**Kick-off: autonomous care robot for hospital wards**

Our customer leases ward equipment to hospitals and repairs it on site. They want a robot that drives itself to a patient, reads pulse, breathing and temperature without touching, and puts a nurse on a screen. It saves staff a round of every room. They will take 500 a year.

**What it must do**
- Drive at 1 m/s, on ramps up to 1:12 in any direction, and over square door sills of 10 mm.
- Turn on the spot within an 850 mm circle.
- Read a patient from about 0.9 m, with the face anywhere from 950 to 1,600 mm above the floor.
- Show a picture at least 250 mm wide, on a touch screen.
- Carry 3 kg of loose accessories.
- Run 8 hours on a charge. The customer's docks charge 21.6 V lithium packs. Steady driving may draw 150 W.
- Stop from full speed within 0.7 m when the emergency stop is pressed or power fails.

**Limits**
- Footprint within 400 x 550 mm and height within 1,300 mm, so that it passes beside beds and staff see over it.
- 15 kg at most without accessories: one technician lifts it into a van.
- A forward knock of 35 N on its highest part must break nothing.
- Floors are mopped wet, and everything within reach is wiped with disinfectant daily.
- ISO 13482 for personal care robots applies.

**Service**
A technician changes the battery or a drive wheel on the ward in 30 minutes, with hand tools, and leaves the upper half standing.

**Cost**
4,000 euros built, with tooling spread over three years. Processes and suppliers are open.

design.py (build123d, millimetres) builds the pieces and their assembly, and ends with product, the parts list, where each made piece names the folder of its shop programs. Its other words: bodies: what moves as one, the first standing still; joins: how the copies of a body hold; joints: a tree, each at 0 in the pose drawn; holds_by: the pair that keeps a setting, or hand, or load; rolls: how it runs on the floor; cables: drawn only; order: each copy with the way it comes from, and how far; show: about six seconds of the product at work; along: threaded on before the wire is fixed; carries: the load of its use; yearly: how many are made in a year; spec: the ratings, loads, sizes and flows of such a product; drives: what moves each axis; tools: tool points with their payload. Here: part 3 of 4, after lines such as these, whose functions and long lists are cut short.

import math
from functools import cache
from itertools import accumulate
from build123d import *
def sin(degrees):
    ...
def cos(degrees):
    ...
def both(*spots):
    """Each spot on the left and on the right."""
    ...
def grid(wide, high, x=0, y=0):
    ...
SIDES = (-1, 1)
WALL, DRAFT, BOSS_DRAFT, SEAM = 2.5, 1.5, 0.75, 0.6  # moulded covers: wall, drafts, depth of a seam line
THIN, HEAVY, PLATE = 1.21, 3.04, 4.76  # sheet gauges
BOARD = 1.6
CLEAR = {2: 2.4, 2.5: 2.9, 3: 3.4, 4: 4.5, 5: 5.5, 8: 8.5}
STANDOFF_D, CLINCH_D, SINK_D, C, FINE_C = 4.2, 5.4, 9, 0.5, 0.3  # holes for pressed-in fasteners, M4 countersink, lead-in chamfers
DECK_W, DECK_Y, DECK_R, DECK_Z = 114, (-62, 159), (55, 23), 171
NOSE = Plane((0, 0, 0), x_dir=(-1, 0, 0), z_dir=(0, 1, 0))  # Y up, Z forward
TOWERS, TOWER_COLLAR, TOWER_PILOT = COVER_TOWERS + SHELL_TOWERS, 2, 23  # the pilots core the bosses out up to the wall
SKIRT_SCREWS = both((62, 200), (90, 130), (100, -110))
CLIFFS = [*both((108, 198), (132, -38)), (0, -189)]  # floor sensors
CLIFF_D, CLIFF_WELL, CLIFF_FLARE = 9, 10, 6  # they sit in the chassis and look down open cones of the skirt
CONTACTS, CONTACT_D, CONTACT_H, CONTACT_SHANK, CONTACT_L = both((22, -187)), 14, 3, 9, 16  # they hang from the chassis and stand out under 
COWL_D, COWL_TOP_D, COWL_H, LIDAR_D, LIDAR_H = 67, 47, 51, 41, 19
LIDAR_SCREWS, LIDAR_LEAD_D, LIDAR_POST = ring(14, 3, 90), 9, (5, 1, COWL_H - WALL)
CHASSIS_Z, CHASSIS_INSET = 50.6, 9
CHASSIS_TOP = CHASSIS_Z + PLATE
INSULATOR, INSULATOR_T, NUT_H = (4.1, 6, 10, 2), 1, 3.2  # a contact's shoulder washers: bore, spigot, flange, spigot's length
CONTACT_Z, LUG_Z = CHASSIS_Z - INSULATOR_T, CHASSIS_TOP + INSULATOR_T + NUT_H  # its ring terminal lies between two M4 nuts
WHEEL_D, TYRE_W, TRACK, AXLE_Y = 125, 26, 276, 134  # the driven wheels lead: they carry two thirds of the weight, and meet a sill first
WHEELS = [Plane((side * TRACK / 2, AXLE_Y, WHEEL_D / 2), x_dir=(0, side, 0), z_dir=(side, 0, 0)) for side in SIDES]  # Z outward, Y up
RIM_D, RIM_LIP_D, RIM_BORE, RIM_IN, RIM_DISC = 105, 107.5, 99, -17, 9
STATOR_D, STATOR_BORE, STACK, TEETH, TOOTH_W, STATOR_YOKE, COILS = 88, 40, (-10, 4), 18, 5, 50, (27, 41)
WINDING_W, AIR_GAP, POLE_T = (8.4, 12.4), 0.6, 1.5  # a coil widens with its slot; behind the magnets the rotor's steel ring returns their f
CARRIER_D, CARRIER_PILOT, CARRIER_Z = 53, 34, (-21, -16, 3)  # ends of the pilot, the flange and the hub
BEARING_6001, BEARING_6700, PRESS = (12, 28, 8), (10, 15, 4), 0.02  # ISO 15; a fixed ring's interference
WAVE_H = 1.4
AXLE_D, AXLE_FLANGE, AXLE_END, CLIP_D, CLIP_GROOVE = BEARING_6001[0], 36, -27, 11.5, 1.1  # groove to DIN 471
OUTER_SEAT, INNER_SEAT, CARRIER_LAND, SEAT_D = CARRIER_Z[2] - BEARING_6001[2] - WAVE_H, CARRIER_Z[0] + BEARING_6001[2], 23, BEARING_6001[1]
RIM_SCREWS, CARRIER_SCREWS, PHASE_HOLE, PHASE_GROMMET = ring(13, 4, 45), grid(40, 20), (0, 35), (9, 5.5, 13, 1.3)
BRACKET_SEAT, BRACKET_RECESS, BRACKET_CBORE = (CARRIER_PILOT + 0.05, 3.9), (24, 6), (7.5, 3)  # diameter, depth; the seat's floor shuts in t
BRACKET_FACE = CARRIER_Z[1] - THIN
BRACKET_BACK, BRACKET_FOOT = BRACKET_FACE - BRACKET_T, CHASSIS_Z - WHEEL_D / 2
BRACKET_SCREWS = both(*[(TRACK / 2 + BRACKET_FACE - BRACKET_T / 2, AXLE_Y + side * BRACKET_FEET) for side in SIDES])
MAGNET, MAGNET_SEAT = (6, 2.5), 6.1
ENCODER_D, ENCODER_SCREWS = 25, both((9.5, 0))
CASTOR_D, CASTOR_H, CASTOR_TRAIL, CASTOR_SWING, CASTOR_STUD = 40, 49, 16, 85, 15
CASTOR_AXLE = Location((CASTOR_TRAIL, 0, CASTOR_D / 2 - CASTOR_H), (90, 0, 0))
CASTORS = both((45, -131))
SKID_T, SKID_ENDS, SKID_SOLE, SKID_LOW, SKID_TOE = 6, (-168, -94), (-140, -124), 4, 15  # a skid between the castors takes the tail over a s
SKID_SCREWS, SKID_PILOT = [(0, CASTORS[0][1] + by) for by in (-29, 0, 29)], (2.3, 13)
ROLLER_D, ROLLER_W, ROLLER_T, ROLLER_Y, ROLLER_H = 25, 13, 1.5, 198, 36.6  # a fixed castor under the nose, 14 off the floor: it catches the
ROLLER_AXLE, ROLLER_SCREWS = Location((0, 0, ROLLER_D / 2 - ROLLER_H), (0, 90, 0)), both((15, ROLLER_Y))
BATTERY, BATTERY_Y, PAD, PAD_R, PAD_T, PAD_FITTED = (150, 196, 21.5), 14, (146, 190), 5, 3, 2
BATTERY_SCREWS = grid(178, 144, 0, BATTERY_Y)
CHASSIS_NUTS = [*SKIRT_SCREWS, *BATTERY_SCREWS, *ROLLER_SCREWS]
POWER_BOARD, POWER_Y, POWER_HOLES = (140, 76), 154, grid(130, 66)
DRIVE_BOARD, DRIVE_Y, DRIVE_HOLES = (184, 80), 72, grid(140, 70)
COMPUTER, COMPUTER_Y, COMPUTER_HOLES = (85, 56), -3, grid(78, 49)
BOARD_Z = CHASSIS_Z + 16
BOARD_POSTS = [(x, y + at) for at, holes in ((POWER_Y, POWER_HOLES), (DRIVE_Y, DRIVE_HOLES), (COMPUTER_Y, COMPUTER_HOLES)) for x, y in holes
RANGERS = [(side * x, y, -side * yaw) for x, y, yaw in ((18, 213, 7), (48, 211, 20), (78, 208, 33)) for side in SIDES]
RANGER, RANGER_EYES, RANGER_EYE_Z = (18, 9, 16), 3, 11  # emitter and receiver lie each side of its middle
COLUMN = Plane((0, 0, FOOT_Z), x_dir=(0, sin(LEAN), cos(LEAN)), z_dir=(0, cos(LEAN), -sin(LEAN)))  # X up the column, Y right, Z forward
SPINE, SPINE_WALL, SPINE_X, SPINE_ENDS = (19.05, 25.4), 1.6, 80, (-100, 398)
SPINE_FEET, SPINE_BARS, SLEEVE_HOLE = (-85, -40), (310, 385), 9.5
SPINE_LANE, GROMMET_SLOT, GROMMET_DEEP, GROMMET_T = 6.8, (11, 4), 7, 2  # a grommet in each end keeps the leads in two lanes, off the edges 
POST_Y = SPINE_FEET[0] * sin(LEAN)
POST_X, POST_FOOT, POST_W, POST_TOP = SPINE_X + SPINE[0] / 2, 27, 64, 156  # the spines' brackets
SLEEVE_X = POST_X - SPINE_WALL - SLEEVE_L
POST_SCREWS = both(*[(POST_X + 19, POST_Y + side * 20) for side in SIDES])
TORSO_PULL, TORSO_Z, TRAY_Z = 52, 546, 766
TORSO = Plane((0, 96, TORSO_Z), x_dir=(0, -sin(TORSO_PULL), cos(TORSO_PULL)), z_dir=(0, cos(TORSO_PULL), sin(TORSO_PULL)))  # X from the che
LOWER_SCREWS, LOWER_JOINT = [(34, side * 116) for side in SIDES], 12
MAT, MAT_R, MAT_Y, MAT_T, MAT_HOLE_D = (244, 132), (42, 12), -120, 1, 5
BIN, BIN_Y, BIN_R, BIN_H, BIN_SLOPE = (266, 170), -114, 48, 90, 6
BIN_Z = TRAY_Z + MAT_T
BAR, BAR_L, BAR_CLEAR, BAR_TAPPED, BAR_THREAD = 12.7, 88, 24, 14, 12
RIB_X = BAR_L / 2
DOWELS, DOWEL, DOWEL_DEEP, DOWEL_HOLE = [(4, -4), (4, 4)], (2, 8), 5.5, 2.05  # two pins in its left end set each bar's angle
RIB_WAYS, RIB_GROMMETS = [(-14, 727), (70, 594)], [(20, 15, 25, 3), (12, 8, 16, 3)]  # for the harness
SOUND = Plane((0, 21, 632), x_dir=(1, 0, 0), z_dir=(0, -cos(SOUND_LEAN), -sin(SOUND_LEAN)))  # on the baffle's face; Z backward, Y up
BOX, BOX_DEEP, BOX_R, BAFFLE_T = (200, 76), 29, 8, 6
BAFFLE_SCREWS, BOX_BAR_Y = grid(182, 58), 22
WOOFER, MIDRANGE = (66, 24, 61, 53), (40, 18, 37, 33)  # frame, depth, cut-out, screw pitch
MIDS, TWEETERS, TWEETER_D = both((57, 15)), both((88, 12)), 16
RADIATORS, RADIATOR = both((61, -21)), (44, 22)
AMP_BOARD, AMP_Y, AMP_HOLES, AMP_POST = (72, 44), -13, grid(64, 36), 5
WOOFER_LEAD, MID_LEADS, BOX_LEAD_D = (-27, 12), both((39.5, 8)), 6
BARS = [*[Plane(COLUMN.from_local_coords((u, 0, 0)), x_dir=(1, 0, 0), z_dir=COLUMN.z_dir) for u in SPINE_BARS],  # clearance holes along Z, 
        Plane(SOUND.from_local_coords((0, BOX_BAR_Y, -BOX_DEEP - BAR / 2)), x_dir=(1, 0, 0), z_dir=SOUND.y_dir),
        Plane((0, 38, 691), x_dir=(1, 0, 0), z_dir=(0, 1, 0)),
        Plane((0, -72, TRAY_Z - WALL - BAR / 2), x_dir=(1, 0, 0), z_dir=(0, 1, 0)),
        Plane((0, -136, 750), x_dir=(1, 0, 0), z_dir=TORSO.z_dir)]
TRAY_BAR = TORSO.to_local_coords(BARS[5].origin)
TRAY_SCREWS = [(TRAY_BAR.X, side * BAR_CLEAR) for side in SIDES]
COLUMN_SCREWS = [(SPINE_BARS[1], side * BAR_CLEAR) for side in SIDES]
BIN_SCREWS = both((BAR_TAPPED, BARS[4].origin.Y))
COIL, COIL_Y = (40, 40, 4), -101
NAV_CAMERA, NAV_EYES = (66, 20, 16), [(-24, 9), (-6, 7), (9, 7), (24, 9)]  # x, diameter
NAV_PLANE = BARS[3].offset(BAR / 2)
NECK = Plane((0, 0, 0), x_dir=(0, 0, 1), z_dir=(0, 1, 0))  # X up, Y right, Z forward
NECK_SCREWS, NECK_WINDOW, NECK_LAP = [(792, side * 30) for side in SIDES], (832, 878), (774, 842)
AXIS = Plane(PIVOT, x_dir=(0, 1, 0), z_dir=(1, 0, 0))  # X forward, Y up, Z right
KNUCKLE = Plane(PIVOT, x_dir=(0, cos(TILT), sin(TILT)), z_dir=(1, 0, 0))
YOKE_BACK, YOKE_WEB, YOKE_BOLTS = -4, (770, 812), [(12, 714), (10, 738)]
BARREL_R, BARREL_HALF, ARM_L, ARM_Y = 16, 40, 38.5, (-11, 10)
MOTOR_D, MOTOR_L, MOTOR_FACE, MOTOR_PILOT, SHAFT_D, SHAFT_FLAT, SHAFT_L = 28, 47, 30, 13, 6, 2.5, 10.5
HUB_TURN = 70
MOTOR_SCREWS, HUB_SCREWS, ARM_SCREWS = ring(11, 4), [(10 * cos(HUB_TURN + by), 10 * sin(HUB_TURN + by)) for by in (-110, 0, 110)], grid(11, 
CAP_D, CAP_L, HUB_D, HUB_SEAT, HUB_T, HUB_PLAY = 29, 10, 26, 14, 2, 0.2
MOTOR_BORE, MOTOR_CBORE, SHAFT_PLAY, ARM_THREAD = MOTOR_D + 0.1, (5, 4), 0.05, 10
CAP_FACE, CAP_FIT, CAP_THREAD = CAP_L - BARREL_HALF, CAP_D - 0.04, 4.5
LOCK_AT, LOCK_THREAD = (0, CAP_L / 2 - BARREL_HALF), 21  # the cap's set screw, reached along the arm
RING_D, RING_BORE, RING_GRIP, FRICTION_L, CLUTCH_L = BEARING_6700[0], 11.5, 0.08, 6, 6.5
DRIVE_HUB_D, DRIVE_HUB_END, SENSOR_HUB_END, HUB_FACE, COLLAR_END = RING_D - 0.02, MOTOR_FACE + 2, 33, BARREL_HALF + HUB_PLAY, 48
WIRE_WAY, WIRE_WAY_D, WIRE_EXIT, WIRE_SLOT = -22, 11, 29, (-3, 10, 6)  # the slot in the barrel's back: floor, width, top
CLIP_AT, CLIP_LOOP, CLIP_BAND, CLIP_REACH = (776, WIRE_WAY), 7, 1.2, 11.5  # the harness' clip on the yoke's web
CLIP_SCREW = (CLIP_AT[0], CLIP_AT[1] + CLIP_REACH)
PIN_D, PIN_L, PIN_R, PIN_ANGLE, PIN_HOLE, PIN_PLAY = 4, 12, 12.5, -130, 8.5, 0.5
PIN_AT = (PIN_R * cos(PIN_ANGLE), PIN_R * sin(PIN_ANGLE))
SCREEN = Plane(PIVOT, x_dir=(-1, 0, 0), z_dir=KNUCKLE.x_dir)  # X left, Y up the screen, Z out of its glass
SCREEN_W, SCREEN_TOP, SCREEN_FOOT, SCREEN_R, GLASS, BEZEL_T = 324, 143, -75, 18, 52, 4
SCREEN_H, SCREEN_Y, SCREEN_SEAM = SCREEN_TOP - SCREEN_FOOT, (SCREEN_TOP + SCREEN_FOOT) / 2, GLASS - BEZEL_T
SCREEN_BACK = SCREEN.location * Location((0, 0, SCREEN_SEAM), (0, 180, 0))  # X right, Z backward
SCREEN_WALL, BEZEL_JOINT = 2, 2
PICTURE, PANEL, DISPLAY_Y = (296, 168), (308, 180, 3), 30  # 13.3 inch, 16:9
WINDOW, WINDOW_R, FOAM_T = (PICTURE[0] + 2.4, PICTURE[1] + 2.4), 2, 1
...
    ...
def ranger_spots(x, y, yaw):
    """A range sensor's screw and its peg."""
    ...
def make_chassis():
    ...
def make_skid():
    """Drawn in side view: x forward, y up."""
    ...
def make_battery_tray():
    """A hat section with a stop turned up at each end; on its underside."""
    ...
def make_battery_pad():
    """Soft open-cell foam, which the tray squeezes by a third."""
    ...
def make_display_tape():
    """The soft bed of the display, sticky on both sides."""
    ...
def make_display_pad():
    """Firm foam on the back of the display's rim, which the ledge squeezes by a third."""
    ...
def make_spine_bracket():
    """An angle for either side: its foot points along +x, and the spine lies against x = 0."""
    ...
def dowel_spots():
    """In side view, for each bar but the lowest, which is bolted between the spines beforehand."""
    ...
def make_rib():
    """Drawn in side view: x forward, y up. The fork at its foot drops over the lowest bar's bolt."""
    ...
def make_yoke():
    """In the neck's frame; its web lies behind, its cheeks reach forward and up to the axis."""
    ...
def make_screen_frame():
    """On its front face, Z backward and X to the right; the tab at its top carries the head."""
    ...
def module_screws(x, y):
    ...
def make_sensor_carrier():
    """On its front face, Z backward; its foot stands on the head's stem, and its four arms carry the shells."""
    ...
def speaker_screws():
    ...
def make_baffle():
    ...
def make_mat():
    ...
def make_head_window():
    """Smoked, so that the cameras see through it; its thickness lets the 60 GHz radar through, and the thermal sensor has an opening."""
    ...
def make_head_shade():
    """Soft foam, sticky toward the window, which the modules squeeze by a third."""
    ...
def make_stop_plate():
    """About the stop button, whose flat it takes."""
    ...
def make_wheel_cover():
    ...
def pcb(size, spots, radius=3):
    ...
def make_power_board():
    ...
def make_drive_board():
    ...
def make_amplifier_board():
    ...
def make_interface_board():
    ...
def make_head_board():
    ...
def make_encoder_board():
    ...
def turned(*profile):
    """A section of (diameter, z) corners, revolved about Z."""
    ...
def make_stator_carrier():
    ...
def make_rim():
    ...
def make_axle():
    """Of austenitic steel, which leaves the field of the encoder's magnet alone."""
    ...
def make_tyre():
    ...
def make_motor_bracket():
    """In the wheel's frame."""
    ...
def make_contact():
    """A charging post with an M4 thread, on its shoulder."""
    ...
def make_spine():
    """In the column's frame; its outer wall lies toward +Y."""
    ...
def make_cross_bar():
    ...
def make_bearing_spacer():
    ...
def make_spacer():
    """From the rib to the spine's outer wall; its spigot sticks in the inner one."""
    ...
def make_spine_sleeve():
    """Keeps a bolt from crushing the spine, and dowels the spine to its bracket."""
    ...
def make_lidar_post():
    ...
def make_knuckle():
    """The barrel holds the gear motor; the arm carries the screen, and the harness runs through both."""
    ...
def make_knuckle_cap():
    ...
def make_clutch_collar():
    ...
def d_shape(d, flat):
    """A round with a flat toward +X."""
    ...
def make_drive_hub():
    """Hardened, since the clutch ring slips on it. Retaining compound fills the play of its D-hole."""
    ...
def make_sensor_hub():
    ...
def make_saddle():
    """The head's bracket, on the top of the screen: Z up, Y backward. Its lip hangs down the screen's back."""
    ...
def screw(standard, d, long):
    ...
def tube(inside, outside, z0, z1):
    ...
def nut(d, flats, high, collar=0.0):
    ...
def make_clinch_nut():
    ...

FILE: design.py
def grommet(hole, bore, flange, panel):
    """The panel lies under z = 0, between the flange and a tapered lip that is pushed through it."""
    with BuildPart() as piece:
        add(turned((bore, -panel - 2), (hole - 1, -panel - 2), (hole + 1.4, -panel), (hole, -panel), (hole, 0), (flange, 0), (flange, 2), (bore, 2)))
        fillet(piece.edges().filter_by(GeomType.CIRCLE).group_by(Axis.Z)[-1], 0.8)
    return piece.part


def make_clip():
    """A nylon P-clip on z = 0: the harness runs along Y, and the screw is at +X."""
    r, end = CLIP_LOOP / 2, CLIP_REACH + 5
    with BuildPart() as clip:
        with BuildSketch(Plane.XZ):
            Rectangle(end, 2 * CLIP_BAND, align=(Align.MIN, Align.MIN))
            with Locations((0, r + CLIP_BAND)):
                Circle(r + CLIP_BAND)
                Circle(r, mode=Mode.SUBTRACT)
        extrude(amount=5, both=True)
        fillet(clip.edges().filter_by(Axis.Z).group_by(Axis.X)[-1], 4)
        add(peg((CLIP_REACH, 0), 4.4, -1, 3), mode=Mode.SUBTRACT)
    return clip.part


def make_lug():
    """A ring terminal on z = 0; its wire leaves along +X."""
    with BuildPart() as lug:
        with BuildSketch():
            Circle(4)
            Rectangle(7.5, 3, align=(Align.MIN, Align.CENTER))
            Circle(2.15, mode=Mode.SUBTRACT)
        extrude(amount=1.6)
        add(Plane.YZ * peg((0, 2.1), 4.2, 6, 14))
        add(Plane.YZ * peg((0, 2.1), 2.6, 8, 14), mode=Mode.SUBTRACT)
    return lug.part


def switch(d, deep, tabs, poles, *top):
    """For a panel hole of d; on its flange, with the button up and two solder tabs behind for each pole."""
    with BuildPart() as piece:
        add(turned((0, -deep), (d, -deep), (d, 0), *top))
        add([block(side * 2.5, side * 3, y - 1.4, y + 1.4, -deep, -deep - tabs) for side in SIDES for y in poles])
    return piece.part


def make_stop_switch():
    """A flat on its thread keeps it from turning."""
    with BuildPart() as piece:
        add(switch(STOP_D, 19.5, 5, (-3, 3), (STOP_D + 4, 0), (STOP_D + 4, 4), (14, 4), (14, 11), (30, 12), (30, 18), (22, 20.5), (0, 21)))
        add(block(STOP_FLAT - 0.1, STOP_D, -STOP_D, STOP_D, 0, -20), mode=Mode.SUBTRACT)
    return piece.part


def make_main_switch():
    return switch(MAIN_D, 9, 2.5, (0,), (MAIN_D + 2.5, 0), (MAIN_D + 2.5, 1.5), (9, 1.5), (9, 2.5), (0, 2.8))


def sprung_ring(journal, long):
    """A slit ring of waved spring strip, drawn as the room that it fills"""
    with BuildPart() as piece:
        add(tube(journal - RING_GRIP, RING_BORE + RING_GRIP, 0, long))
        add(block(0, RING_BORE, -0.3, 0.3, 0, long), mode=Mode.SUBTRACT)
    return piece.part

def make_insulator():
    """A shoulder washer; its flange lies on z = 0."""
    bore, spigot, flange, long = INSULATOR
    return turned((bore, -long), (spigot, -long), (spigot, 0), (flange, 0), (flange, INSULATOR_T), (bore, INSULATOR_T))


def dowel(d, long, lead):
    return turned((0, 0), (d - 0.54 * lead, 0), (d, lead), (d, long - lead / 2), (d - lead, long), (0, long))


def make_set_screw():
    """M3 x 6, on its top face."""
    with BuildPart() as piece:
        add(turned((0, -6), (2.3, -6), (3, -5.64), (3, 0), (0, 0)))
        with BuildSketch():
            RegularPolygon(0.87, 6)
        extrude(amount=-2, mode=Mode.SUBTRACT)
    return piece.part


def bearing_rings(bore, outside, wide):
    split = bore + (0.32 if outside > 20 else 0.44) * (outside - bore)
    edge = 0.3 if outside > 20 else 0.15
    return (turned((split, 0), (bore + 2 * edge, 0), (bore, edge), (bore, wide - edge), (bore + 2 * edge, wide), (split, wide)),
            turned((split + 0.2, 0), (outside - 2 * edge, 0), (outside, edge), (outside, wide - edge), (outside - 2 * edge, wide), (split + 0.2, wide)))


def wave_washer(inside, outside, thick, high):
    wave = (high - thick) / 2
    edges = [Edge.make_spline([(d / 2 * cos(a), d / 2 * sin(a), wave + wave * cos(3 * a)) for a in range(0, 360, 10)], periodic=True) for d in (inside, outside)]
    with BuildPart() as washer:
        extrude(Face.make_surface_from_curves(*edges), amount=thick, dir=(0, 0, 1))
    return washer.part


def make_circlip():
    with BuildPart() as clip:
        with BuildSketch():
            with Locations((0, -0.4)):
                Circle(CLIP_D / 2 + 1.7)
            with Locations(both((2.2, CLIP_D / 2 + 1.2))):
                Circle(1.7)
                Circle(0.85, mode=Mode.SUBTRACT)
            Circle(CLIP_D / 2, mode=Mode.SUBTRACT)
            Rectangle(0.8, CLIP_D, align=(Align.CENTER, Align.MIN), mode=Mode.SUBTRACT)
        extrude(amount=1)
    return clip.part


def make_stator_core():
    with BuildPart() as core:
        with BuildSketch(Plane.XY.offset(STACK[0])):
            Circle(STATOR_D / 2)
            Circle(STATOR_D / 2 - 2.5, mode=Mode.SUBTRACT)
            with PolarLocations(STATOR_D / 2 - 1, TEETH, 180 / TEETH):
                Rectangle(5, 2.5, mode=Mode.SUBTRACT)
            with PolarLocations((STATOR_D + STATOR_YOKE) / 4 - 1.5, TEETH):
                Rectangle((STATOR_D - STATOR_YOKE) / 2, TOOTH_W)
            Circle(STATOR_YOKE / 2)
            Circle(STATOR_BORE / 2, mode=Mode.SUBTRACT)
        extrude(amount=STACK[1] - STACK[0])
    return core.part


def make_stator_winding():
    middle, stack = sum(STACK) / 2, STACK[1] - STACK[0]
    with BuildPart() as coil:
        for radius, wide in zip(COILS, WINDING_W):
            with BuildSketch(Plane.YZ.offset(radius)), Locations((0, middle)):
                RectangleRounded(wide, stack + 7, 3)
        loft(ruled=True)
        with BuildSketch(Plane.YZ.offset(COILS[0])), Locations((0, middle)):
            Rectangle(TOOTH_W, stack)
        extrude(amount=COILS[1] - COILS[0], mode=Mode.SUBTRACT)
    with BuildPart() as winding:
        with PolarLocations(0, TEETH):
            add(coil.part)
        add(tube(2 * COILS[0] + 1, 2 * COILS[0] + 5, STACK[0] - 3, STACK[0] - 1))  # the ring that joins the coils
    return winding.part


def make_magnet_ring():
    with BuildPart() as rotor:
        with BuildSketch(Plane.XY.offset(STACK[0])):
            Circle(RIM_BORE / 2 - 0.02)
            Circle(STATOR_D / 2 + AIR_GAP, mode=Mode.SUBTRACT)
            with PolarLocations(STATOR_D / 2 + AIR_GAP, 20):  # gaps between the magnets
                Rectangle(2 * POLE_T, 2, mode=Mode.SUBTRACT)
        extrude(amount=STACK[1] - STACK[0])
    return rotor.part


def make_encoder_magnet():
    """Magnetised across: one pole on each half of its rim."""
    with BuildPart() as disc:
        add(peg((0, 0), MAGNET[0], 0, MAGNET[1]))
        chamfer(disc.edges().filter_by(GeomType.CIRCLE), FINE_C)
    return disc.part


def make_castor_stem():
    with BuildPart() as stem:
        add(turned((0, -21), (7, -21), (7, 0), (8, 0), (8, CASTOR_STUD - 1), (6, CASTOR_STUD), (0, CASTOR_STUD)))
        with BuildSketch():
            RegularPolygon(6.4, 6, major_radius=False)
        extrude(amount=-3)
    return stem.part


def make_castor_hood():
    with BuildPart() as hood:
        with BuildSketch(Plane.XZ), Locations((CASTOR_TRAIL, CASTOR_D / 2 - CASTOR_H)):
            Circle(CASTOR_D / 2 + 3)
            Rectangle(3 * CASTOR_D, 3 * CASTOR_D, rotation=35, align=(Align.CENTER, Align.MAX), mode=Mode.SUBTRACT)
        extrude(amount=19.5, both=True)
        add([peg((0, 0), 17, -3.2, -23.2), CASTOR_AXLE * peg((0, 0), 24, -7, 7)])
        add([CASTOR_AXLE * peg((0, 0), CASTOR_D + 2, side * 7, side * 20) for side in SIDES], mode=Mode.SUBTRACT)
        add(CASTOR_AXLE * peg((0, 0), 6, -16, 16))
        add(peg((0, 0), 7.2, 0, -21.2), mode=Mode.SUBTRACT)
    return hood.part


def make_castor_wheel(side):
    with BuildPart() as wheel:
        with Locations(CASTOR_AXLE):
            with Locations((0, 0, side * 13.65)):
                Cylinder(CASTOR_D / 2, 12.7)
            fillet(wheel.edges().filter_by(GeomType.CIRCLE), 2.5)
            with Locations((0, 0, side * 20)):
                Cylinder(14.4, 3, mode=Mode.SUBTRACT)
            with Locations((0, 0, side * 18.5)):
                Cylinder(4.8, 3)
            Cylinder(3.1, 32.2, mode=Mode.SUBTRACT)
    return wheel.part


def make_roller_fork():
    """Under its plate's top face."""
    half = ROLLER_W / 2 + 0.5
    with BuildPart() as fork:
        with BuildSketch():
            RectangleRounded(40, 18, 3)
            holes([(x, 0) for x, _ in ROLLER_SCREWS], CLEAR[4])
        extrude(amount=-ROLLER_T)
        for x in (-half - ROLLER_T, half):
            with BuildSketch(Plane.YZ.offset(x)) as leg:
                Polygon((9, -1), (-9, -1), (-5, ROLLER_AXLE.position.Z - 5), (5, ROLLER_AXLE.position.Z - 5), align=None)
                fillet(leg.vertices().group_by(Axis.Y)[0], 4)
            extrude(amount=ROLLER_T, dir=(1, 0, 0))
        add(ROLLER_AXLE * peg((0, 0), 4, -half - 2.5, half + 2.5))
    return fork.part


def make_roller():
    with BuildPart() as wheel:
        with Locations(ROLLER_AXLE):
            Cylinder(ROLLER_D / 2, ROLLER_W)
            fillet(wheel.edges().filter_by(GeomType.CIRCLE), 2)
            Cylinder(2.1, ROLLER_W, mode=Mode.SUBTRACT)
    return wheel.part


def module(wide, high, deep, lenses=(), tapped=(), d=2, radius=1.5):
    """A cased unit on z = 0, with lenses (x, diameter, height) on top and tapped holes below."""
    with BuildPart() as unit:
        with BuildSketch():
            RectangleRounded(wide, high, radius)
        extrude(amount=deep)
        for x, across, tall in lenses:
            add(peg((x, 0), across, deep, deep + tall))
        for spot in tapped:
            add(peg(spot, d, 0, min(deep - 0.5, 2 * d)), mode=Mode.SUBTRACT)
    return unit.part


def make_ranger():
    """On the chassis, looking along +Y."""
    with BuildPart() as ranger:
        add(module(*RANGER, tapped=[(-5, 0)], d=3))
        add([peg((5, 0), 3.1, 0, -2), *(Plane.XZ * peg((side * RANGER_EYES, RANGER_EYE_Z), 4, -RANGER[1] / 2, -RANGER[1] / 2 - 0.4) for side in SIDES)])
    return ranger.part


def make_computer():
    with BuildPart() as computer:
        add(pcb(COMPUTER, COMPUTER_HOLES))
        add([block(-24, 24, -22, 22, BOARD, 6), *(block(x - 0.6, x + 0.6, -22, 22, 6, 22) for x in range(-22, 23, 4))])  # heat sink
        add([block(side * 30, side * 42, y - 7, y + 7, BOARD, 9) for side in SIDES for y in (-9, 9)])  # sockets
    return computer.part


def make_lidar():
    with BuildPart() as lidar:
        add(turned((0, 0), (LIDAR_D, 0), (LIDAR_D, 5), (LIDAR_D - 2, 6), (LIDAR_D - 3, LIDAR_H - 3), (LIDAR_D - 2, LIDAR_H - 2), (LIDAR_D - 4, LIDAR_H), (0, LIDAR_H)))
        add([peg(spot, 2.5, 0, 7) for spot in LIDAR_SCREWS], mode=Mode.SUBTRACT)
    return lidar.part


def speaker(wide, deep, cut, pitch):
    """Its flange lies on z = 0, and it sounds toward +Z."""
    with BuildPart() as driver:
        with BuildSketch():
            RectangleRounded(wide, wide, (wide - pitch) / 2)
            holes(grid(pitch, pitch), 3.2)
        extrude(amount=1)
        add(turned((0, -deep), (0.72 * cut, -deep), (0.72 * cut, -deep / 2), (0.6 * cut, -deep / 2), (cut - 1, 0), (cut - 1, 2), (cut - 5, 2.5), (0, 2.5)))
        add(turned((0, -deep / 4 + 2), (0.3 * cut, -deep / 4), (cut - 7, 2.5), (0, 2.5)), mode=Mode.SUBTRACT)
    return driver.part


def make_radiator():
    with BuildPart() as radiator:
        with BuildSketch():
            SlotOverall(*RADIATOR)
        extrude(amount=1)
        with BuildSketch(Plane.XY.offset(1)):
            SlotOverall(RADIATOR[0] - 10, RADIATOR[1] - 10)
        extrude(amount=1.5)
    return radiator.part


def make_tilt_motor():
    with BuildPart() as motor:
        add(turned((0, -MOTOR_L), (MOTOR_D - 2, -MOTOR_L), (MOTOR_D - 2, -32), (MOTOR_D, -32), (MOTOR_D, 0), (MOTOR_PILOT, 0), (MOTOR_PILOT, 1.5), (SHAFT_D + 0.1, 1.5), (SHAFT_D + 0.1, -10.1), (0, -10.1)))
        add([peg(spot, 2.5, 0, -5) for spot in MOTOR_SCREWS], mode=Mode.SUBTRACT)
    return motor.part


def make_tilt_shaft():
    with BuildPart() as shaft:
        add(peg((0, 0), SHAFT_D, -10, 1.8))
        extrude(d_shape(SHAFT_D, SHAFT_FLAT), amount=SHAFT_L)
        chamfer(shaft.edges().group_by(Axis.Z)[-1], FINE_C)
    return shaft.part


def make_display():
    """From the back of its panel; the touch glass fills the bezel's window."""
    with BuildPart() as display:
        add(module(*PANEL))
        with BuildSketch(Plane.XY.offset(PANEL[2])):
            RectangleRounded(*PICTURE, 1)
        extrude(amount=FOAM_T + SCREEN_WALL)
    return display.part


def make_usb_socket():
    """USB-C receptacle, its mouth on z = 0."""
    with BuildPart() as socket:
        add(slab(9, 3.2, 1.2, 0, 7.3, 0))
        add(slab(*USB_MOUTH, 0, USB_DEEP, 0), mode=Mode.SUBTRACT)
    return socket.part


def make_usb_plug():
    with BuildPart() as plug:
        add([slab(*USB_NOSE, USB_DEEP, -0.5, 0), slab(15, 7.6, 3, -0.5, -48, 0.5), peg((0, 0), 6.5, -48, -58)])
    return plug.part


def make_top_socket():
    """A round panel socket, on its flange."""
    with BuildPart() as socket:
        add(turned((0, -9), (SOCKET_D, -9), (SOCKET_D, 0), (26, 0), (26, SOCKET_H - 3), (23, SOCKET_H), (0, SOCKET_H)))
        add(Rot(0, 0, PLUG_TURN) * slab(*USB_MOUTH, SOCKET_H, SOCKET_H - USB_DEEP, 0), mode=Mode.SUBTRACT)
    return socket.part


def make_angle_plug():
    with BuildPart() as plug:
        add([turned((0, 0), (27, 0), (27, 12), (24, 20), (16, 26), (0, 28)), slab(*USB_NOSE, 0, -USB_DEEP, 0)])
        add(Plane.YZ * peg((0, 12), 9, 0, -20))
    return plug.part


def make_cuff():
    """A blood-pressure cuff in its pouch, standing in the bin."""
    rows = [(0, 140, 26, 0), (60, 150, 30, 0), (100, 146, 28, 0), (120, 120, 22, -6), (135, 84, 12, -18)]  # height, width, thickness, shift
    with BuildPart() as cuff:
        for z, wide, thick, x in rows:
            with BuildSketch(Plane.XY.offset(z)), Locations((x, 0)):
                RectangleRounded(wide, thick, 0.4 * thick)
        loft()
    return cuff.part


# ---------------------------------------------------------------- places

def on(frame, spots, z=0.0, flip=False, turn=0.0):
    """Places on a frame, z above its plane; flip points a piece's Z the other way."""
    base = frame.location if isinstance(frame, Plane) else frame
    return [base * Location((*spot[:2], z), (0, 180 * flip, turn)) for spot in spots]


def on_wheels(spots, z=0.0, flip=False, turn=0.0):
    return [place for wheel in WHEELS for place in on(wheel, spots, z, flip, turn)]


def across(spots, x):
    """Places on both sides, x from the middle, with Z pointing outward; spots are (y, z)."""
    return [Plane((side * x, y, z), x_dir=(0, 1, 0), z_dir=(side, 0, 0)).location for y, z in spots for side in SIDES]


def side_view(u):
    return tuple(COLUMN.from_local_coords((u, 0, 0)))[1:]


O, FLOOR = [(0, 0)], Plane.XY
LEFT_AXIS = AXIS.location * Rot(180, 0, 0) * Rot(0, 0, -2 * HUB_TURN)
FRAME_PLANE = SCREEN.location * Location((0, 0, ARM_L + HEAVY), (0, 180, 0))  # X right, Z backward
SADDLE = Plane(SCREEN.from_local_coords((0, SADDLE_Y, 0)), x_dir=SCREEN.x_dir, z_dir=SCREEN.y_dir)
CARRIER_PLANE = HEAD.location * Location((0, 0, CARRIER_FRONT), (0, 180, 0))
AMP_PLANE = SOUND.location * Location((0, AMP_Y, -BOX_DEEP - AMP_POST), (0, 180, 0))
USB = Plane(HEAD.from_local_coords((PLUG_X, HEAD_BOARD_Y - HEAD_BOARD[1] / 2 - 0.5, PLUG_Z)), x_dir=HEAD.x_dir, z_dir=HEAD.y_dir)
FACE_PLANE = SCREEN.location * Pos(0, FACE_Y, ARM_L + HEAVY - FACE_POST - BOARD)  # its parts face the glass
STOP_PLANE = Plane(SADDLE.from_local_coords((0, -SADDLE_Z[1] - HEAVY, STOP_H)), x_dir=SCREEN.x_dir, z_dir=SCREEN.z_dir)
CASTOR_PLACES = on(FLOOR, CASTORS, CASTOR_H, turn=-90)
ROLLER = Pos(0, ROLLER_Y, CHASSIS_Z)
SPINE_MOUTHS = [Plane(COLUMN.from_local_coords((u, side * SPINE_X, 0)), x_dir=(1, 0, 0), z_dir=COLUMN.x_dir * way).location for u, way in zip(SPINE_ENDS, SIDES) for side in SIDES]
SOCKET = Plane(SCREEN.from_local_coords((SOCKET_X, SCREEN_TOP - (SCREEN_SEAM - SOCKET_Z) * sin(DRAFT), SOCKET_Z)), x_dir=SCREEN.x_dir, z_dir=SCREEN.y_dir * cos(DRAFT) - SCREEN.z_dir * sin(DRAFT))
TOP_WALL, ANTENNAS = -SCREEN_WALL * (1 + sin(DRAFT)), [(x - SOCKET_X, y) for x, y in both((ANTENNA_X, 0))]  # in the socket's frame
COIL_AT, COIL_LEAN, COIL_HALF = Vector(-9, -134, 825), 47, (84, 70)  # the coiled lead in the bin
COIL_PLANE = Plane(COIL_AT, x_dir=(1, 0, 0), z_dir=(0, -sin(COIL_LEAN), cos(COIL_LEAN)))

# Where the leads plug in, on each board
POWER_PLUGS = dict(battery=(12, -19), thermistor=(28, -19), dock=(-4, -31), motors=(4, 32), logic=(24, 33), computer=(44, 33), torso=(-16, 33), screen=(-39, 33))  # the battery's two are on the underside
DRIVE_PLUGS = dict(supply=(4, -33), logic=(24, -35), link=(-20, -36), left=(-86, -6), right=(86, -6), left_angle=(-86, 14), right_angle=(86, 14), left_range=(-46, 35), right_range=(46, 35), left_floor=(-26, 35), right_floor=(26, 35))
AMP_PLUGS = dict(supply=(-19, -17), coil=(-5, -17), signal=(8, -17), left=(31, 7), right=(-31, 7), low=(31, -5))
FACE_PLUGS = dict(supply=(64, -25), motor=(64, -3), angle=(66, 15), link=(-66, -24), display=(-66, 0), button=(-66, 17), head=(-62, 43), cameras=(-36, 43), stop=(32, 43), microphones=(50, 43))
HEAD_PLUGS = dict(eyes=(0, 45), radar=(-37, -2), thermal=(-37, 16), lamps=(37, 16))
ENCODER_PLUG = (0, -6)

if __name__ == "__main__":
    m3x6, m4x8, m4x10, m5x12, m2x5 = screw("ISO7380", 3, 6), screw("ISO7380", 4, 8), screw("ISO7380", 4, 10), screw("ISO7380", 5, 12), screw("ISO4762", 2, 5)
    m4x12, m3x10 = screw("ISO7380", 4, 12), screw("ISO7380", 3, 10)
    short, long, fine = screw("TAPPING", 3.5, 16), screw("TAPPING", 3.5, 25), screw("TAPPING", 2.2, 6.5)
    clinch_nut, encoder, magnet = make_clinch_nut(), make_encoder_board(), make_encoder_magnet()
    wheel_inner, wheel_outer = bearing_rings(*BEARING_6001)
    tilt_inner, tilt_outer = bearing_rings(*BEARING_6700)
    wheel_bearings = [wheel.location * Pos(0, 0, z) for wheel in WHEELS for z in (CARRIER_Z[0], OUTER_SEAT + WAVE_H)]
    post, spines = make_spine_bracket(), [place * Rot(90 - 90 * side, 0, 0) for side in SIDES for place in on(COLUMN, [(0, side * SPINE_X)])]
    copies = lambda places, piece: [place * piece for place in places]
    assembly = Compound(children=[
        Pos(0, 0, CHASSIS_Z) * make_chassis(),  # Chassis plate-1
        *copies(on(FLOOR, CHASSIS_NUTS, CHASSIS_TOP), clinch_nut),  # Chassis nut
        *copies(on(FLOOR, BOARD_POSTS, CHASSIS_Z), tube(3, STANDOFF_D, 0, BOARD_Z - CHASSIS_Z)),  # Board post
        Pos(0, POWER_Y, BOARD_Z) * make_power_board(),  # Power board-1
        Pos(0, DRIVE_Y, BOARD_Z) * make_drive_board(),  # Drive board-1
        Pos(0, COMPUTER_Y, BOARD_Z) * make_computer(),  # Navigation computer-1
        *copies(on(FLOOR, BOARD_POSTS, BOARD_Z + BOARD), m3x6),  # Board screw
        *copies([Location((x, y, CHASSIS_TOP), (0, 0, yaw)) for x, y, yaw in RANGERS], make_ranger()),  # Range sensor
        *copies(on(FLOOR, [ranger_spots(*ranger)[0] for ranger in RANGERS], CHASSIS_Z, True), m3x10),  # Range sensor screw
        Location() * make_range_mask(),  # Range mask-1
        Pos(0, BATTERY_Y, CHASSIS_Z - PAD_T) * make_battery_pad(),  # Battery pad-1
        Pos(0, BATTERY_Y, CHASSIS_Z - PAD_FITTED - BATTERY[2]) * module(*BATTERY, radius=4),  # Battery-1
        Pos(0, BATTERY_Y, CHASSIS_Z - PAD_FITTED - BATTERY[2] - THIN) * make_battery_tray(),  # Battery tray-1
        *copies(on(FLOOR, BATTERY_SCREWS, CHASSIS_Z - THIN, True), m4x10),  # Battery screw
        Plane.YZ.offset(-SKID_T / 2).location * make_skid(),  # Sill skid-1
        *copies(on(FLOOR, SKID_SCREWS, CHASSIS_TOP), screw("TAPPING", 2.9, 16)),  # Skid screw
        ROLLER * make_roller_fork(),  # Nose castor fork-1
        ROLLER * make_roller(),  # Nose castor wheel-1
        *copies(on(FLOOR, ROLLER_SCREWS, CHASSIS_Z - ROLLER_T, True), m4x10),  # Nose castor screw
        *copies(CASTOR_PLACES, make_castor_stem()),  # Castor stem
        *copies(CASTOR_PLACES, make_castor_hood()),  # Castor hood
        *copies(CASTOR_PLACES, make_castor_wheel(-1)),  # Castor left wheel
        *copies(CASTOR_PLACES, make_castor_wheel(1)),  # Castor right wheel
        *copies(on(FLOOR, CASTORS, CASTOR_H), tube(8.4, 16, 0, 1.6)),  # Castor washer
        *copies(on(FLOOR, CASTORS, CHASSIS_TOP), nut(8, 13, 6.8)),  # Castor nut
        *copies(on_wheels(O), make_motor_bracket()),  # Motor bracket
        *copies(on(FLOOR, BRACKET_SCREWS, CHASSIS_TOP), screw("ISO7380", 5, 16)),  # Bracket screw
        *copies(on_wheels(O, BRACKET_FACE), make_wheel_cover()),  # Wheel cover
        *copies(on_wheels([PHASE_HOLE], BRACKET_FACE, True), grommet(*PHASE_GROMMET)),  # Motor grommet
        *copies(on_wheels(O), make_stator_carrier()),  # Stator carrier
        *copies(on_wheels(CARRIER_SCREWS, BRACKET_BACK + BRACKET_CBORE[1], True), screw("ISO4762", 4, 16)),  # Carrier screw
        *copies(on_wheels(O), make_stator_core()),  # Stator core
        *copies(on_wheels(O), make_stator_winding()),  # Stator winding
        *copies(wheel_bearings, wheel_outer),  # Wheel bearing outer ring
        *copies(wheel_bearings, wheel_inner),  # Wheel bearing inner ring
        *copies(on_wheels(O, OUTER_SEAT), wave_washer(23, 27.6, 0.3, WAVE_H)),  # Preload washer
        *copies(on_wheels(O, INNER_SEAT), make_bearing_spacer()),  # Bearing spacer
        *copies(on_wheels(O), make_axle()),  # Axle
        *copies(on_wheels(O, CARRIER_Z[0] - 1), make_circlip()),  # Axle circlip
        *copies(on_wheels(O), make_rim()),  # Rim
        *copies(on_wheels(O), make_magnet_ring()),  # Magnet rotor
        *copies(on_wheels(O), make_tyre()),  # Tyre
        *copies(on_wheels(RIM_SCREWS, TYRE_W / 2), screw("ISO10642", 4, 8)),  # Rim screw
        *copies(on_wheels(O, AXLE_END) + on(LEFT_AXIS, O, SENSOR_HUB_END), magnet),  # Encoder magnet
        *copies(on_wheels(O, BRACKET_BACK - BOARD, turn=180) + on(KNUCKLE, O, CAP_FACE + BOARD, True, 180), encoder),  # Encoder board
        *copies(on_wheels(ENCODER_SCREWS, BRACKET_BACK - BOARD, True) + on(KNUCKLE, ENCODER_SCREWS, CAP_FACE + BOARD), m2x5),  # Encoder screw
        *copies([Location((side * POST_X, POST_Y, CHASSIS_TOP), (0, 0, 90 - 90 * side)) for side in SIDES], post),  # Spine bracket
        *copies(on(FLOOR, POST_SCREWS, CHASSIS_TOP + HEAVY), clinch_nut),  # Foot nut
        *copies(on(FLOOR, POST_SCREWS, CHASSIS_Z, True), m4x12),  # Foot screw
        *copies(spines, make_spine()),  # Spine
        *copies(SPINE_MOUTHS, make_spine_grommet()),  # Spine grommet
        *copies(across(map(side_view, SPINE_FEET), POST_X + HEAVY), screw("ISO7380", 5, 30)),  # Spine bolt
        *copies(across(map(side_view, SPINE_FEET), SLEEVE_X), make_spine_sleeve()),  # Spine sleeve
        *copies(across(map(side_view, SPINE_FEET), SLEEVE_X - 1), tube(5.3, 10, 0, 1)),  # Spine washer
        *copies([place * Rot(180, 0, 0) for place in across(map(side_view, SPINE_FEET), SLEEVE_X - 1)], nut(5, 8, 4.7, 1.5)),  # Spine nut
        Location() * make_base_shell(),  # Base shell-1
        Location() * make_base_cover(),  # Base cover-1
        NOSE.location * make_nose_window(),  # Nose window-1
        Pos(0, 0, DECK_Z) * make_cowl(),  # Lidar cowl-1
        *copies(on(FLOOR, LIDAR_SCREWS, DECK_Z), make_lidar_post()),  # Lidar post
        Pos(0, 0, DECK_Z + COWL_H) * make_lidar(),  # Lidar-1
        *copies(on(FLOOR, LIDAR_SCREWS, DECK_Z - 4, True), screw("ISO4762", 2.5, 60)),  # Lidar screw
        Location() * make_skirt(),  # Skirt-1
        *copies(on(FLOOR, CLIFFS, CHASSIS_TOP), turned((0, -5), (CLIFF_D - 0.2, -5), (CLIFF_D - 0.2, 0), (12, 0), (12, 6), (0, 6))),  # Proximity sensor
        *copies(on(FLOOR, CONTACTS, CONTACT_Z), make_contact()),  # Charging contact
        *copies(on(FLOOR, CONTACTS, CHASSIS_Z, True) + on(FLOOR, CONTACTS, CHASSIS_TOP), make_insulator()),  # Contact insulator
        *copies(on(FLOOR, CONTACTS, LUG_Z - NUT_H) + on(FLOOR, CONTACTS, LUG_Z + 1.6), nut(4, 7, NUT_H)),  # Contact nut
        *copies([Location((x, y, LUG_Z), (0, 0, 180 * (x < 0))) for x, y in CONTACTS], make_lug()),  # Ring terminal
        *copies(on(FLOOR, SKIRT_SCREWS, CHASSIS_Z - WALL, True), m4x10),  # Skirt screw
        *copies([Location((x, y, z - WALL), (0, 180, 0)) for x, y, z in TOWERS], short),  # Tower screw
        COLUMN.location * make_column_front(),  # Column front-1
        COLUMN.location * make_column_back(),  # Column back-1
        *copies(on(COLUMN, COLUMN_SCREWS, -BAR / 2 - WALL, True), long),  # Column screw
        *copies([Plane.YZ.offset(x).location for x in (-RIB_X - HEAVY, RIB_X)], make_rib()),  # Rib
        *copies(across(RIB_WAYS[:1], RIB_X + HEAVY - 0.02), grommet(*RIB_GROMMETS[0])),  # Upper grommet
        across(RIB_WAYS[1:], RIB_X + HEAVY - 0.02)[1] * grommet(*RIB_GROMMETS[1]),  # Lower grommet-1
        *copies([bar.location for bar in BARS], make_cross_bar()),  # Cross bar
        *copies(on(Plane.YZ, dowel_spots(), DOWEL_DEEP - RIB_X, True), dowel(*DOWEL, 0.35)),  # Bar dowel
        *copies(across(map(side_view, SPINE_BARS), RIB_X + HEAVY), make_spacer()),  # Spacer
        *copies(across(map(side_view, SPINE_BARS), POST_X), screw("ISO7380", 5, 55)),  # Rib bolt
        *copies(across([(bar.origin.Y, bar.origin.Z) for bar in BARS[2:]], RIB_X + HEAVY), m5x12),  # Bar screw
        SOUND.location * make_speaker_box(),  # Speaker box-1
        *copies(on(SOUND, both((BAR_TAPPED, BOX_BAR_Y)), WALL - BOX_DEEP), m4x10),  # Box screw
        SOUND.location * make_baffle(),  # Baffle-1
        *copies(on(SOUND, BAFFLE_SCREWS), screw("TAPPING", 2.9, 13)),  # Baffle screw
        SOUND.location * speaker(*WOOFER),  # Subwoofer-1
        *copies(on(SOUND, MIDS), speaker(*MIDRANGE)),  # Midrange speaker
        *copies(on(SOUND, speaker_screws(), 1), screw("TAPPING", 2.9, 9.5)),  # Speaker screw
        *copies(on(SOUND, TWEETERS), turned((0, -7), (TWEETER_D - 4.4, -7), (TWEETER_D - 4.4, 0), (TWEETER_D, 0), (TWEETER_D, 1.2), (9, 1.2), (5, 2.5), (0, 2.8))),  # Tweeter
        *copies(on(SOUND, RADIATORS), make_radiator()),  # Passive radiator
        AMP_PLANE * make_amplifier_board(),  # Amplifier board-1
        *copies(on(AMP_PLANE, AMP_HOLES, BOARD), fine),  # Amplifier screw
        NAV_PLANE.location * module(*NAV_CAMERA, [(x, d, 1) for x, d in NAV_EYES], both((BAR_CLEAR, 0)), 3, 4),  # Navigation camera-1
        NAV_PLANE.location * make_camera_hood(),  # Camera hood-1
        *copies(on(BARS[3], both((BAR_CLEAR, 0)), -BAR / 2, True), screw("ISO4762", 3, 18)),  # Camera screw
        TORSO.location * make_chest(),  # Chest shell-1
        Pos(0, COIL_Y, TRAY_Z - WALL - 0.05 - COIL[2]) * module(*COIL, radius=12),  # Charging coil-1
        TORSO.location * make_back(),  # Back shell-1
        TORSO.location * make_cloth(),  # Speaker cloth-1
        *copies(on(TORSO, TRAY_SCREWS, TRAY_BAR.Z - BAR / 2 - WALL, True), long),  # Tray screw
        *copies(on(TORSO, LOWER_SCREWS, LOWER_JOINT - WALL, True), short),  # Chest screw
        Pos(0, MAT_Y, TRAY_Z) * make_mat(),  # Tray mat-1
        Pos(0, BIN_Y, BIN_Z) * make_bin(),  # Bin-1
        *copies(on(FLOOR, BIN_SCREWS, BIN_Z + 2), screw("ISO7380", 4, 16)),  # Bin screw
        Pos(34, -52, BIN_Z + 2) * make_cuff(),  # Cuff-1
        NECK.location * make_yoke(),  # Yoke-1
        *copies([place * Rot(180, 0, 0) for place in across(YOKE_BOLTS, RIB_X - HEAVY)], clinch_nut),  # Yoke nut
        *copies(across(YOKE_BOLTS, RIB_X + HEAVY), m4x8),  # Yoke screw
        *copies(on(NECK, [CLIP_AT], YOKE_BACK + HEAVY, turn=90), make_clip()),  # Harness clip
        *copies(on(NECK, [CLIP_SCREW], YOKE_BACK, True), clinch_nut),  # Clip nut
        *copies(on(NECK, [CLIP_SCREW], YOKE_BACK + HEAVY + 2 * CLIP_BAND), m4x8),  # Clip screw
        NECK.location * make_throat(),  # Neck front-1
        NECK.location * make_nape(),  # Neck back-1

        *copies(on(NECK, NECK_SCREWS, YOKE_BACK - WALL, True), short),  # Neck screw
        LEFT_AXIS * make_sensor_hub(),  # Sensor hub-1
        AXIS.location * make_drive_hub(),  # Drive hub-1
        AXIS.location * make_clutch_collar(),  # Clutch collar-1
        *copies(on(AXIS, O, HUB_FACE + FINE_C), sprung_ring(DRIVE_HUB_D, CLUTCH_L)),  # Clutch ring
        *copies(on(LEFT_AXIS, HUB_SCREWS, RIB_X + HUB_T) + on(AXIS, HUB_SCREWS, RIB_X + HUB_T), screw("ISO7380", 3, 5)),  # Hub screw
        *copies(on(KNUCKLE, O, FINE_C - BARREL_HALF), sprung_ring(RING_D, FRICTION_L)),  # Friction ring
        KNUCKLE.location * make_knuckle(),  # Knuckle-1
        KNUCKLE.location * make_knuckle_cap(),  # Knuckle cap-1
        KNUCKLE.location * Plane.YZ.location * Pos(0, WIRE_WAY) * tube(9, WIRE_WAY_D - 0.1, BARREL_R, BARREL_R + 12),  # Cable bush-1
        *copies(on(KNUCKLE.location * Plane.YZ.location, [LOCK_AT], CAP_FIT / 2 + 6), make_set_screw()),  # Cap screw
        *copies(on(KNUCKLE, O, BARREL_HALF - BEARING_6700[2]), tilt_outer),  # Tilt bearing outer ring
        *copies(on(KNUCKLE, O, BARREL_HALF - BEARING_6700[2]), tilt_inner),  # Tilt bearing inner ring
        *copies(on(KNUCKLE, O, MOTOR_FACE), make_tilt_motor()),  # Tilt gear motor
        *copies(on(AXIS, O, MOTOR_FACE), make_tilt_shaft()),  # Tilt output shaft
        *copies(on(KNUCKLE, MOTOR_SCREWS, BARREL_HALF - MOTOR_CBORE[1]), screw("ISO4762", 2.5, 10)),  # Motor screw
        *copies(on(KNUCKLE, [PIN_AT], BARREL_HALF - PIN_HOLE), dowel(PIN_D, PIN_L, 0.63)),  # Stop pin
        SCREEN_BACK * make_screen_back(),  # Screen back-1
        *copies(on(SCREEN_BACK, [MAIN_AT], MAIN_SEAT), make_main_switch()),  # Main switch
        *copies(on(SCREEN_BACK, [MAIN_AT], MAIN_SEAT - SCREEN_WALL, True), nut(MAIN_D, 14, 2)),  # Main switch nut
        *copies(on(SOCKET, ANTENNAS, TOP_WALL, True), module(*ANTENNA)),  # Antenna
        FRAME_PLANE * make_screen_frame(),  # Screen frame-1
        *copies(on(SCREEN, [(x, y) for y, x in ARM_SCREWS], ARM_L + HEAVY), m4x10),  # Arm screw
        *copies(on(SCREEN, FRAME_SCREWS, ARM_L + HEAVY), screw("TAPPING", 2.9, 9.5)),  # Frame screw
        *copies(on(SADDLE, [(x, -z) for x, z in SADDLE_SCREWS], -HEAVY, True), clinch_nut),  # Frame nut
        *copies(on(FRAME_PLANE * Pos(0, FACE_Y), FACE_HOLES), tube(3, STANDOFF_D, 0, FACE_POST)),  # Frame post
        FACE_PLANE * make_interface_board(),  # Interface board-1
        FACE_PLANE * Pos(*FACE_MODULE_AT, BOARD) * module(*MODULE),  # Interface computer-1
        *copies(on(FACE_PLANE, FACE_HOLES, 0, True), m3x6),  # Interface screw
        SCREEN.location * Pos(0, 0, SCREEN_SEAM) * make_bezel(),  # Bezel-1
        *copies(on(SCREEN_BACK, BEZEL_SCREWS, BEZEL_JOINT + SCREEN_WALL), fine),  # Bezel screw
        SCREEN.location * Pos(0, DISPLAY_Y, BEZEL_IN - FOAM_T) * make_display_tape(),  # Display tape-1
        SCREEN.location * Pos(0, DISPLAY_Y, PANEL_BACK) * make_display(),  # Touch display-1
        SCREEN.location * Pos(0, DISPLAY_Y, PANEL_BACK - BED_T) * make_display_pad(),  # Display pad-1
        *copies(on(SCREEN, [(-59, EYE_Y)], BEZEL_IN - 5), module(40, 14, 5, [(EMITTER[0] + 59, 8, 1.5), (EYES[0][0] + 59, 9.6, 1.8)])),  # Depth camera
        *copies(on(SCREEN, [(CAMERA_X[0], EYE_Y)], BEZEL_IN - CAMERA[2]), module(*CAMERA, [(EYES[1][0] - CAMERA_X[0], 3.7, 1.8)])),  # Wide camera
        *copies(on(SCREEN, [(CAMERA_X[1], EYE_Y)], BEZEL_IN - CAMERA[2]), module(*CAMERA, [(EYES[2][0] - CAMERA_X[1], 6.7, 1.8)])),  # Portrait camera
        *copies(on(SCREEN, [(EYES[3][0], EYE_Y)], BEZEL_IN - 3), module(8, 8, 3, [(0, 3.7, 1.8)])),  # Light sensor
        *copies(on(SCREEN, MICS, BEZEL_IN - 2), module(6, 6, 2)),  # Microphone
        SOCKET.location * make_top_socket(),  # Accessory socket-1
        *copies(on(SOCKET, O, TOP_WALL, True), nut(SOCKET_D, 17, 3)),  # Socket nut
        *copies(on(SOCKET, O, SOCKET_H, turn=180 + PLUG_TURN), make_angle_plug()),  # Angled plug
        SADDLE.location * make_saddle(),  # Head bracket-1
        STOP_PLANE.location * Pos(0, 0, -HEAVY) * make_stop_plate(),  # Stop plate-1
        *copies(on(STOP_PLANE, STOP_SCREWS), m3x10),  # Stop screw
        STOP_PLANE.location * make_stop_switch(),  # Stop switch-1
        *copies(on(STOP_PLANE, O, -HEAVY, True), tube(STOP_D, 19.5, 0, 3)),  # Switch nut
        *copies(on(SADDLE, [(x, -z) for x, z in SADDLE_SCREWS], SADDLE_SEAT), screw("ISO4762", 4, 16)),  # Saddle screw
        CARRIER_PLANE * make_sensor_carrier(),  # Sensor carrier-1
        *copies(on(SADDLE, [(x, -HEAD_Z) for x, _ in STEM_SCREWS], STEM_TOP + HEAVY), m4x10),  # Stem screw
        *copies(on(CARRIER_PLANE, HEAD_HOLES), tube(3, STANDOFF_D, 0, HEAD_POST)),  # Head post
        *copies(on(HEAD, HEAD_EYES[:1], CARRIER_FRONT), module(24, 22, 5, [(0, EYE_D, 7)], module_screws(0, 0))),  # Pulse camera
        *copies(on(HEAD, HEAD_EYES[1:], CARRIER_FRONT), module(24, 22, 5, [(0, EYE_D, 7)], module_screws(0, 0))),  # Infrared camera
        *copies(on(HEAD, [RADAR_AT], CARRIER_FRONT), module(32, 22, 10, (), module_screws(0, 0))),  # Radar
        *copies(on(HEAD, [THERMAL_AT], CARRIER_FRONT), module(24, 16, 5, [(0, THERMAL_LENS, 9.5)], module_screws(0, 0))),  # Thermal sensor
        *copies(on(HEAD, [spot for at in HEAD_MODULES for spot in module_screws(*at)], HEAD_JOINT, True), screw("ISO4762", 2, 6)),  # Module screw
        *copies(on(HEAD, LAMPS, CARRIER_FRONT), module(14, 14, 1.6, [(0, LAMP_D, 8)], radius=4)),  # Infrared lamp
        CARRIER_PLANE * Pos(0, HEAD_BOARD_Y, HEAD_POST) * make_head_board(),  # Head board-1
        CARRIER_PLANE * Pos(HEAD_MODULE_AT[0], HEAD_BOARD_Y + HEAD_MODULE_AT[1], HEAD_POST + BOARD) * module(*MODULE),  # Head processor-1
        USB.location * make_usb_socket(),  # Head socket-1
        *copies(on(CARRIER_PLANE, HEAD_HOLES, HEAD_POST + BOARD), m3x6),  # Head board screw
        HEAD.location * make_head_back(),  # Head back-1
        HEAD.location * make_head_front(),  # Head front-1
        *copies(on(HEAD, O, HEAD_FRONT - HEAD_WINDOW[2]), make_head_window()),  # Head window
        HEAD.location * Pos(0, 0, HEAD_FRONT - HEAD_WINDOW[2] - SHADE_T) * make_head_shade(),  # Head shade-1
        *copies(on(HEAD, HEAD_SCREWS, HEAD_JOINT - WALL, True), screw("TAPPING", 2.9, 13)),  # Head screw
        USB.location * make_usb_plug(),  # Head plug-1
    ])


# ---------------------------------------------------------------- product

def names(piece, count, first=1):
    return [f"{piece}-{k}" for k in range(first, first + count)]


def xyz(point):
    return [round(v, 3) for v in Vector(point)]


def at(frame, *point):
    """A point of a frame."""
    return ((frame.location if isinstance(frame, Plane) else frame) * Pos(*point)).position


def tapped(spots, d, pitch, z0, z1):
    return [{"male": False, "d": d, "pitch": pitch, "from": [*spot[:2], z0], "to": [*spot[:2], z1]} for spot in spots]


def panel_thread(d, pitch, long):
    return [{"male": True, "d": d, "pitch": pitch, "from": [0, 0, 0], "to": [0, 0, -long]}]


def made(folder, material, finish, **more):
    return {"folder": folder, "material": material, "finish": finish, **more}


def bought(name, material, finish, grams, **more):
    return {"bought": name, "material": material, "finish": finish, "grams": grams, **more}


def lead(d, *corners, screen=0, finish="black rubber"):
    """A cable through its corners, with bends of three diameters and more; so many of its last corners ride on the screen."""
    points, through = [Vector(p) for p in corners], []
    ways = [(b - a).normalized() for a, b in zip(points, points[1:])]
    for k, point in enumerate(points):
        body = "screen" if len(points) - k <= screen else "frame"
        if k in (0, len(ways)):
            through.append([body, xyz(point), xyz(ways[min(k, len(ways) - 1)])])
            continue
        reach = max(3.3 * d * math.tan(math.radians(ways[k - 1].get_angle(ways[k])) / 2), d)
        through += [[body, xyz(point - ways[k - 1] * reach), xyz(ways[k - 1])], [body, xyz(point + ways[k] * reach), xyz(ways[k])]]
    return {"d": d, "finish": finish, "through": through}


def pair(d, apart, *corners):
    """Plus and minus, side by side."""
    return [lead(d, *(Vector(p) + Vector(apart) * side for p in corners), finish=finish) for side, finish in zip(SIDES, ("black rubber", "red rubber"))]


def in_screen(d, *corners, finish="black rubber"):
    return lead(d, *corners, screen=len(corners), finish=finish)


def rising(x, y, high, foot=BOARD_Z + BOARD):
    """Out of a socket in the base, and up to a height."""
    return [(x, y, foot), (x, y, high)]


def power(name, high, aside=0.0):
    return rising(POWER_PLUGS[name][0] + aside, POWER_Y + POWER_PLUGS[name][1], high)


def drive(name, high, aside=0.0):
    return rising(DRIVE_PLUGS[name][0] + aside, DRIVE_Y + DRIVE_PLUGS[name][1], high)


def computer(x, y, high):
    return rising(x, COMPUTER_Y + y, high, BOARD_Z + 9)


def amp(name, high=15):
    return [at(AMP_PLANE, *AMP_PLUGS[name], BOARD + z) for z in (0, high)]


def entering(frame, plug, way, far, aside=0.0):
    """Into a side-entry socket whose mouth looks along way."""
    return [at(frame, plug[0] + way[0] * out + way[1] * aside, plug[1] + way[1] * out + way[0] * aside, BOARD + 2) for out in (far, 3)]


def face(name, way, far=12, aside=0.0):
    return entering(FACE_PLANE, FACE_PLUGS[name], way, far, aside)


def round_board(name, y, far):
    """Along under the interface board's lower edge, and up its side into a socket."""
    x = FACE_PLUGS[name][0]
    corner, mouth = face(name, (math.copysign(1, x), 0), far)
    return [corner - SCREEN.y_dir * (FACE_Y + FACE_PLUGS[name][1] - y), corner, mouth]


def behind(x, y, z):
    """In the screen: x to the right, y up, z from the tilt axis toward the glass."""
    return at(SCREEN, -x, y, z)


def battery_leads():
    """Plus and minus to an XT60 plug, and the thermistor's pair to its own, through the hatch to the power board's underside."""
    end = BATTERY_Y + BATTERY[1] / 2
    for name, d, by, colour in (("battery", 3.5, -3.6, "red"), ("battery", 3.5, 3.6, "black"), ("thermistor", 1.6, 0, "white")):
        x, y = POWER_PLUGS[name]
        yield lead(d, (x + by, end, 44), *rising(x + by, POWER_Y + y, BOARD_Z, 44), finish=f"{colour} rubber")


def dock_lead(side, x, y):
    """From a charging contact's terminal, over the castors' nuts and the boards."""
    return lead(2, (x + side * 8, y, LUG_Z + 2.1), *rising(x + side * 22, y, 108, LUG_Z + 2.1), *power("dock", 108, 2 * side)[::-1], finish="red rubber" if side < 0 else "black rubber")


def up_spine(start, x, lane):
    """From a socket, down beside the computer and under a spine's foot; then to above its top, before or behind its bolts. The outer lead of a lane goes lower."""
    outer = abs(x) > SPINE_X
    under, over = (at(COLUMN, u, x, lane * SPINE_LANE) for u in (SPINE_ENDS[0] - 20 - 5 * outer, SPINE_ENDS[1] + 19))
    return [*start, *rising(math.copysign(56 - 5 * outer, x), under.Y, under.Z, start[-1][2]), under, over]


def over_chest(x, high):
    """From a spine's top, round the speaker box, to the rib's upper way."""
    y, z = RIB_WAYS[0]
    return [(x, 48, 684), (x, y, z + high)]


def through_arm(x, y, rise):
    """Along the way in the knuckle's arm, and up behind the frame."""
    return [at(KNUCKLE, ARM_L - 4.1 - y, up, x) for up in (y, rise)]


def to_screen(d, start, shift, name, rise):
    x, (y, z) = WIRE_WAY + shift, RIB_WAYS[0]
    clip = YOKE_BACK + HEAVY + CLIP_BAND + CLIP_LOOP / 2
    neck = [(x, y, z - 1.2 * shift), (x, clip, 755), (x, clip, 790), (x, 16, 809), (x, 5, 830), at(KNUCKLE, -10, -1.8, x)]  # through the clip, then a slack bow
    return lead(d, *up_spine(start, 1.5 * shift - SPINE_X, 1), *over_chest(1.5 * shift - SPINE_X, -1.2 * shift), *neck, *through_arm(x, -1.8, rise), *round_board(name, rise, 17), screen=6)


def to_amplifier(d, start, shift, name):
    y, z = RIB_WAYS[1]
    return lead(d, *up_spine(start, SPINE_X + shift, -1), (RIB_X + 13, y, z + shift / 2), (RIB_X - 8, y, z + shift / 2), *amp(name, 19)[::-1])


def side_leads(side, hand):
    """Those of one side: wheel motor and encoder, range and floor sensors, speakers and microphones."""
    wheel = WHEELS[side > 0]
    yield lead(5, *drive(hand, WHEEL_D / 2 + PHASE_HOLE[1]), at(wheel, *PHASE_HOLE, -40), at(wheel, *PHASE_HOLE, STACK[0] - 3.5), finish="orange rubber")
    inboard, plug = (at(wheel, 0, -ENCODER_PLUG[1], z) for z in (-50, BRACKET_BACK - BOARD))
    yield lead(2.5, *drive(f"{hand}_angle", 87), (inboard.X, inboard.Y, 87), inboard, plug)
    for k, (x, y, yaw) in enumerate(RANGERS[side > 0::2]):
        back = [(x + far * sin(yaw), y - far * cos(yaw), CHASSIS_TOP + 12) for far in (4.5, 11)]
        yield lead(1.6, *back, (back[1][0], back[1][1], 91), *drive(f"{hand}_range", 91, side * 2 * (k - 1))[::-1])
    for k, (x, y) in enumerate(CLIFFS[side > 0:4:2]):
        inward = [(side * 100, 20, 88)] if k else [(side * 100, 168, 88)]  # round the spine's bracket, or a tower of the skirt
        yield lead(1.6, *rising(x, y, 88, CHASSIS_TOP + 6), *inward, *drive(f"{hand}_floor", 88, side * 2 * k)[::-1])
    x, y = MIDS[side > 0]
    magnet, deep = 0.36 * MIDRANGE[2], 4 - MIDRANGE[1]
    yield from pair(1.2, TWIN, *amp(hand, 12), *(at(SOUND, *MID_LEADS[side > 0], z) for z in (-48, deep)), at(SOUND, x - side * magnet * cos(22), y - magnet * sin(22), deep))
    yield from pair(1.2, TWIN, at(SOUND, x + side * magnet, y, deep), *(at(SOUND, *TWEETERS[side > 0], z) for z in (deep, -7)))
    for k, (x, y) in enumerate(MICS[side > 0::2]):
        deep, turn = 29.4 + 1.2 * k, FACE_PLUGS["microphones"][0] + side * 65
        yield in_screen(1, behind(x, y, BEZEL_IN - 2), behind(x, y - 1.5, deep), *(at(SCREEN, turn, y - 1.5, z) for z in (deep, 37.4)), *face("microphones", (0, 1), 9.5, -side * (1 + k)), finish=FLEX)
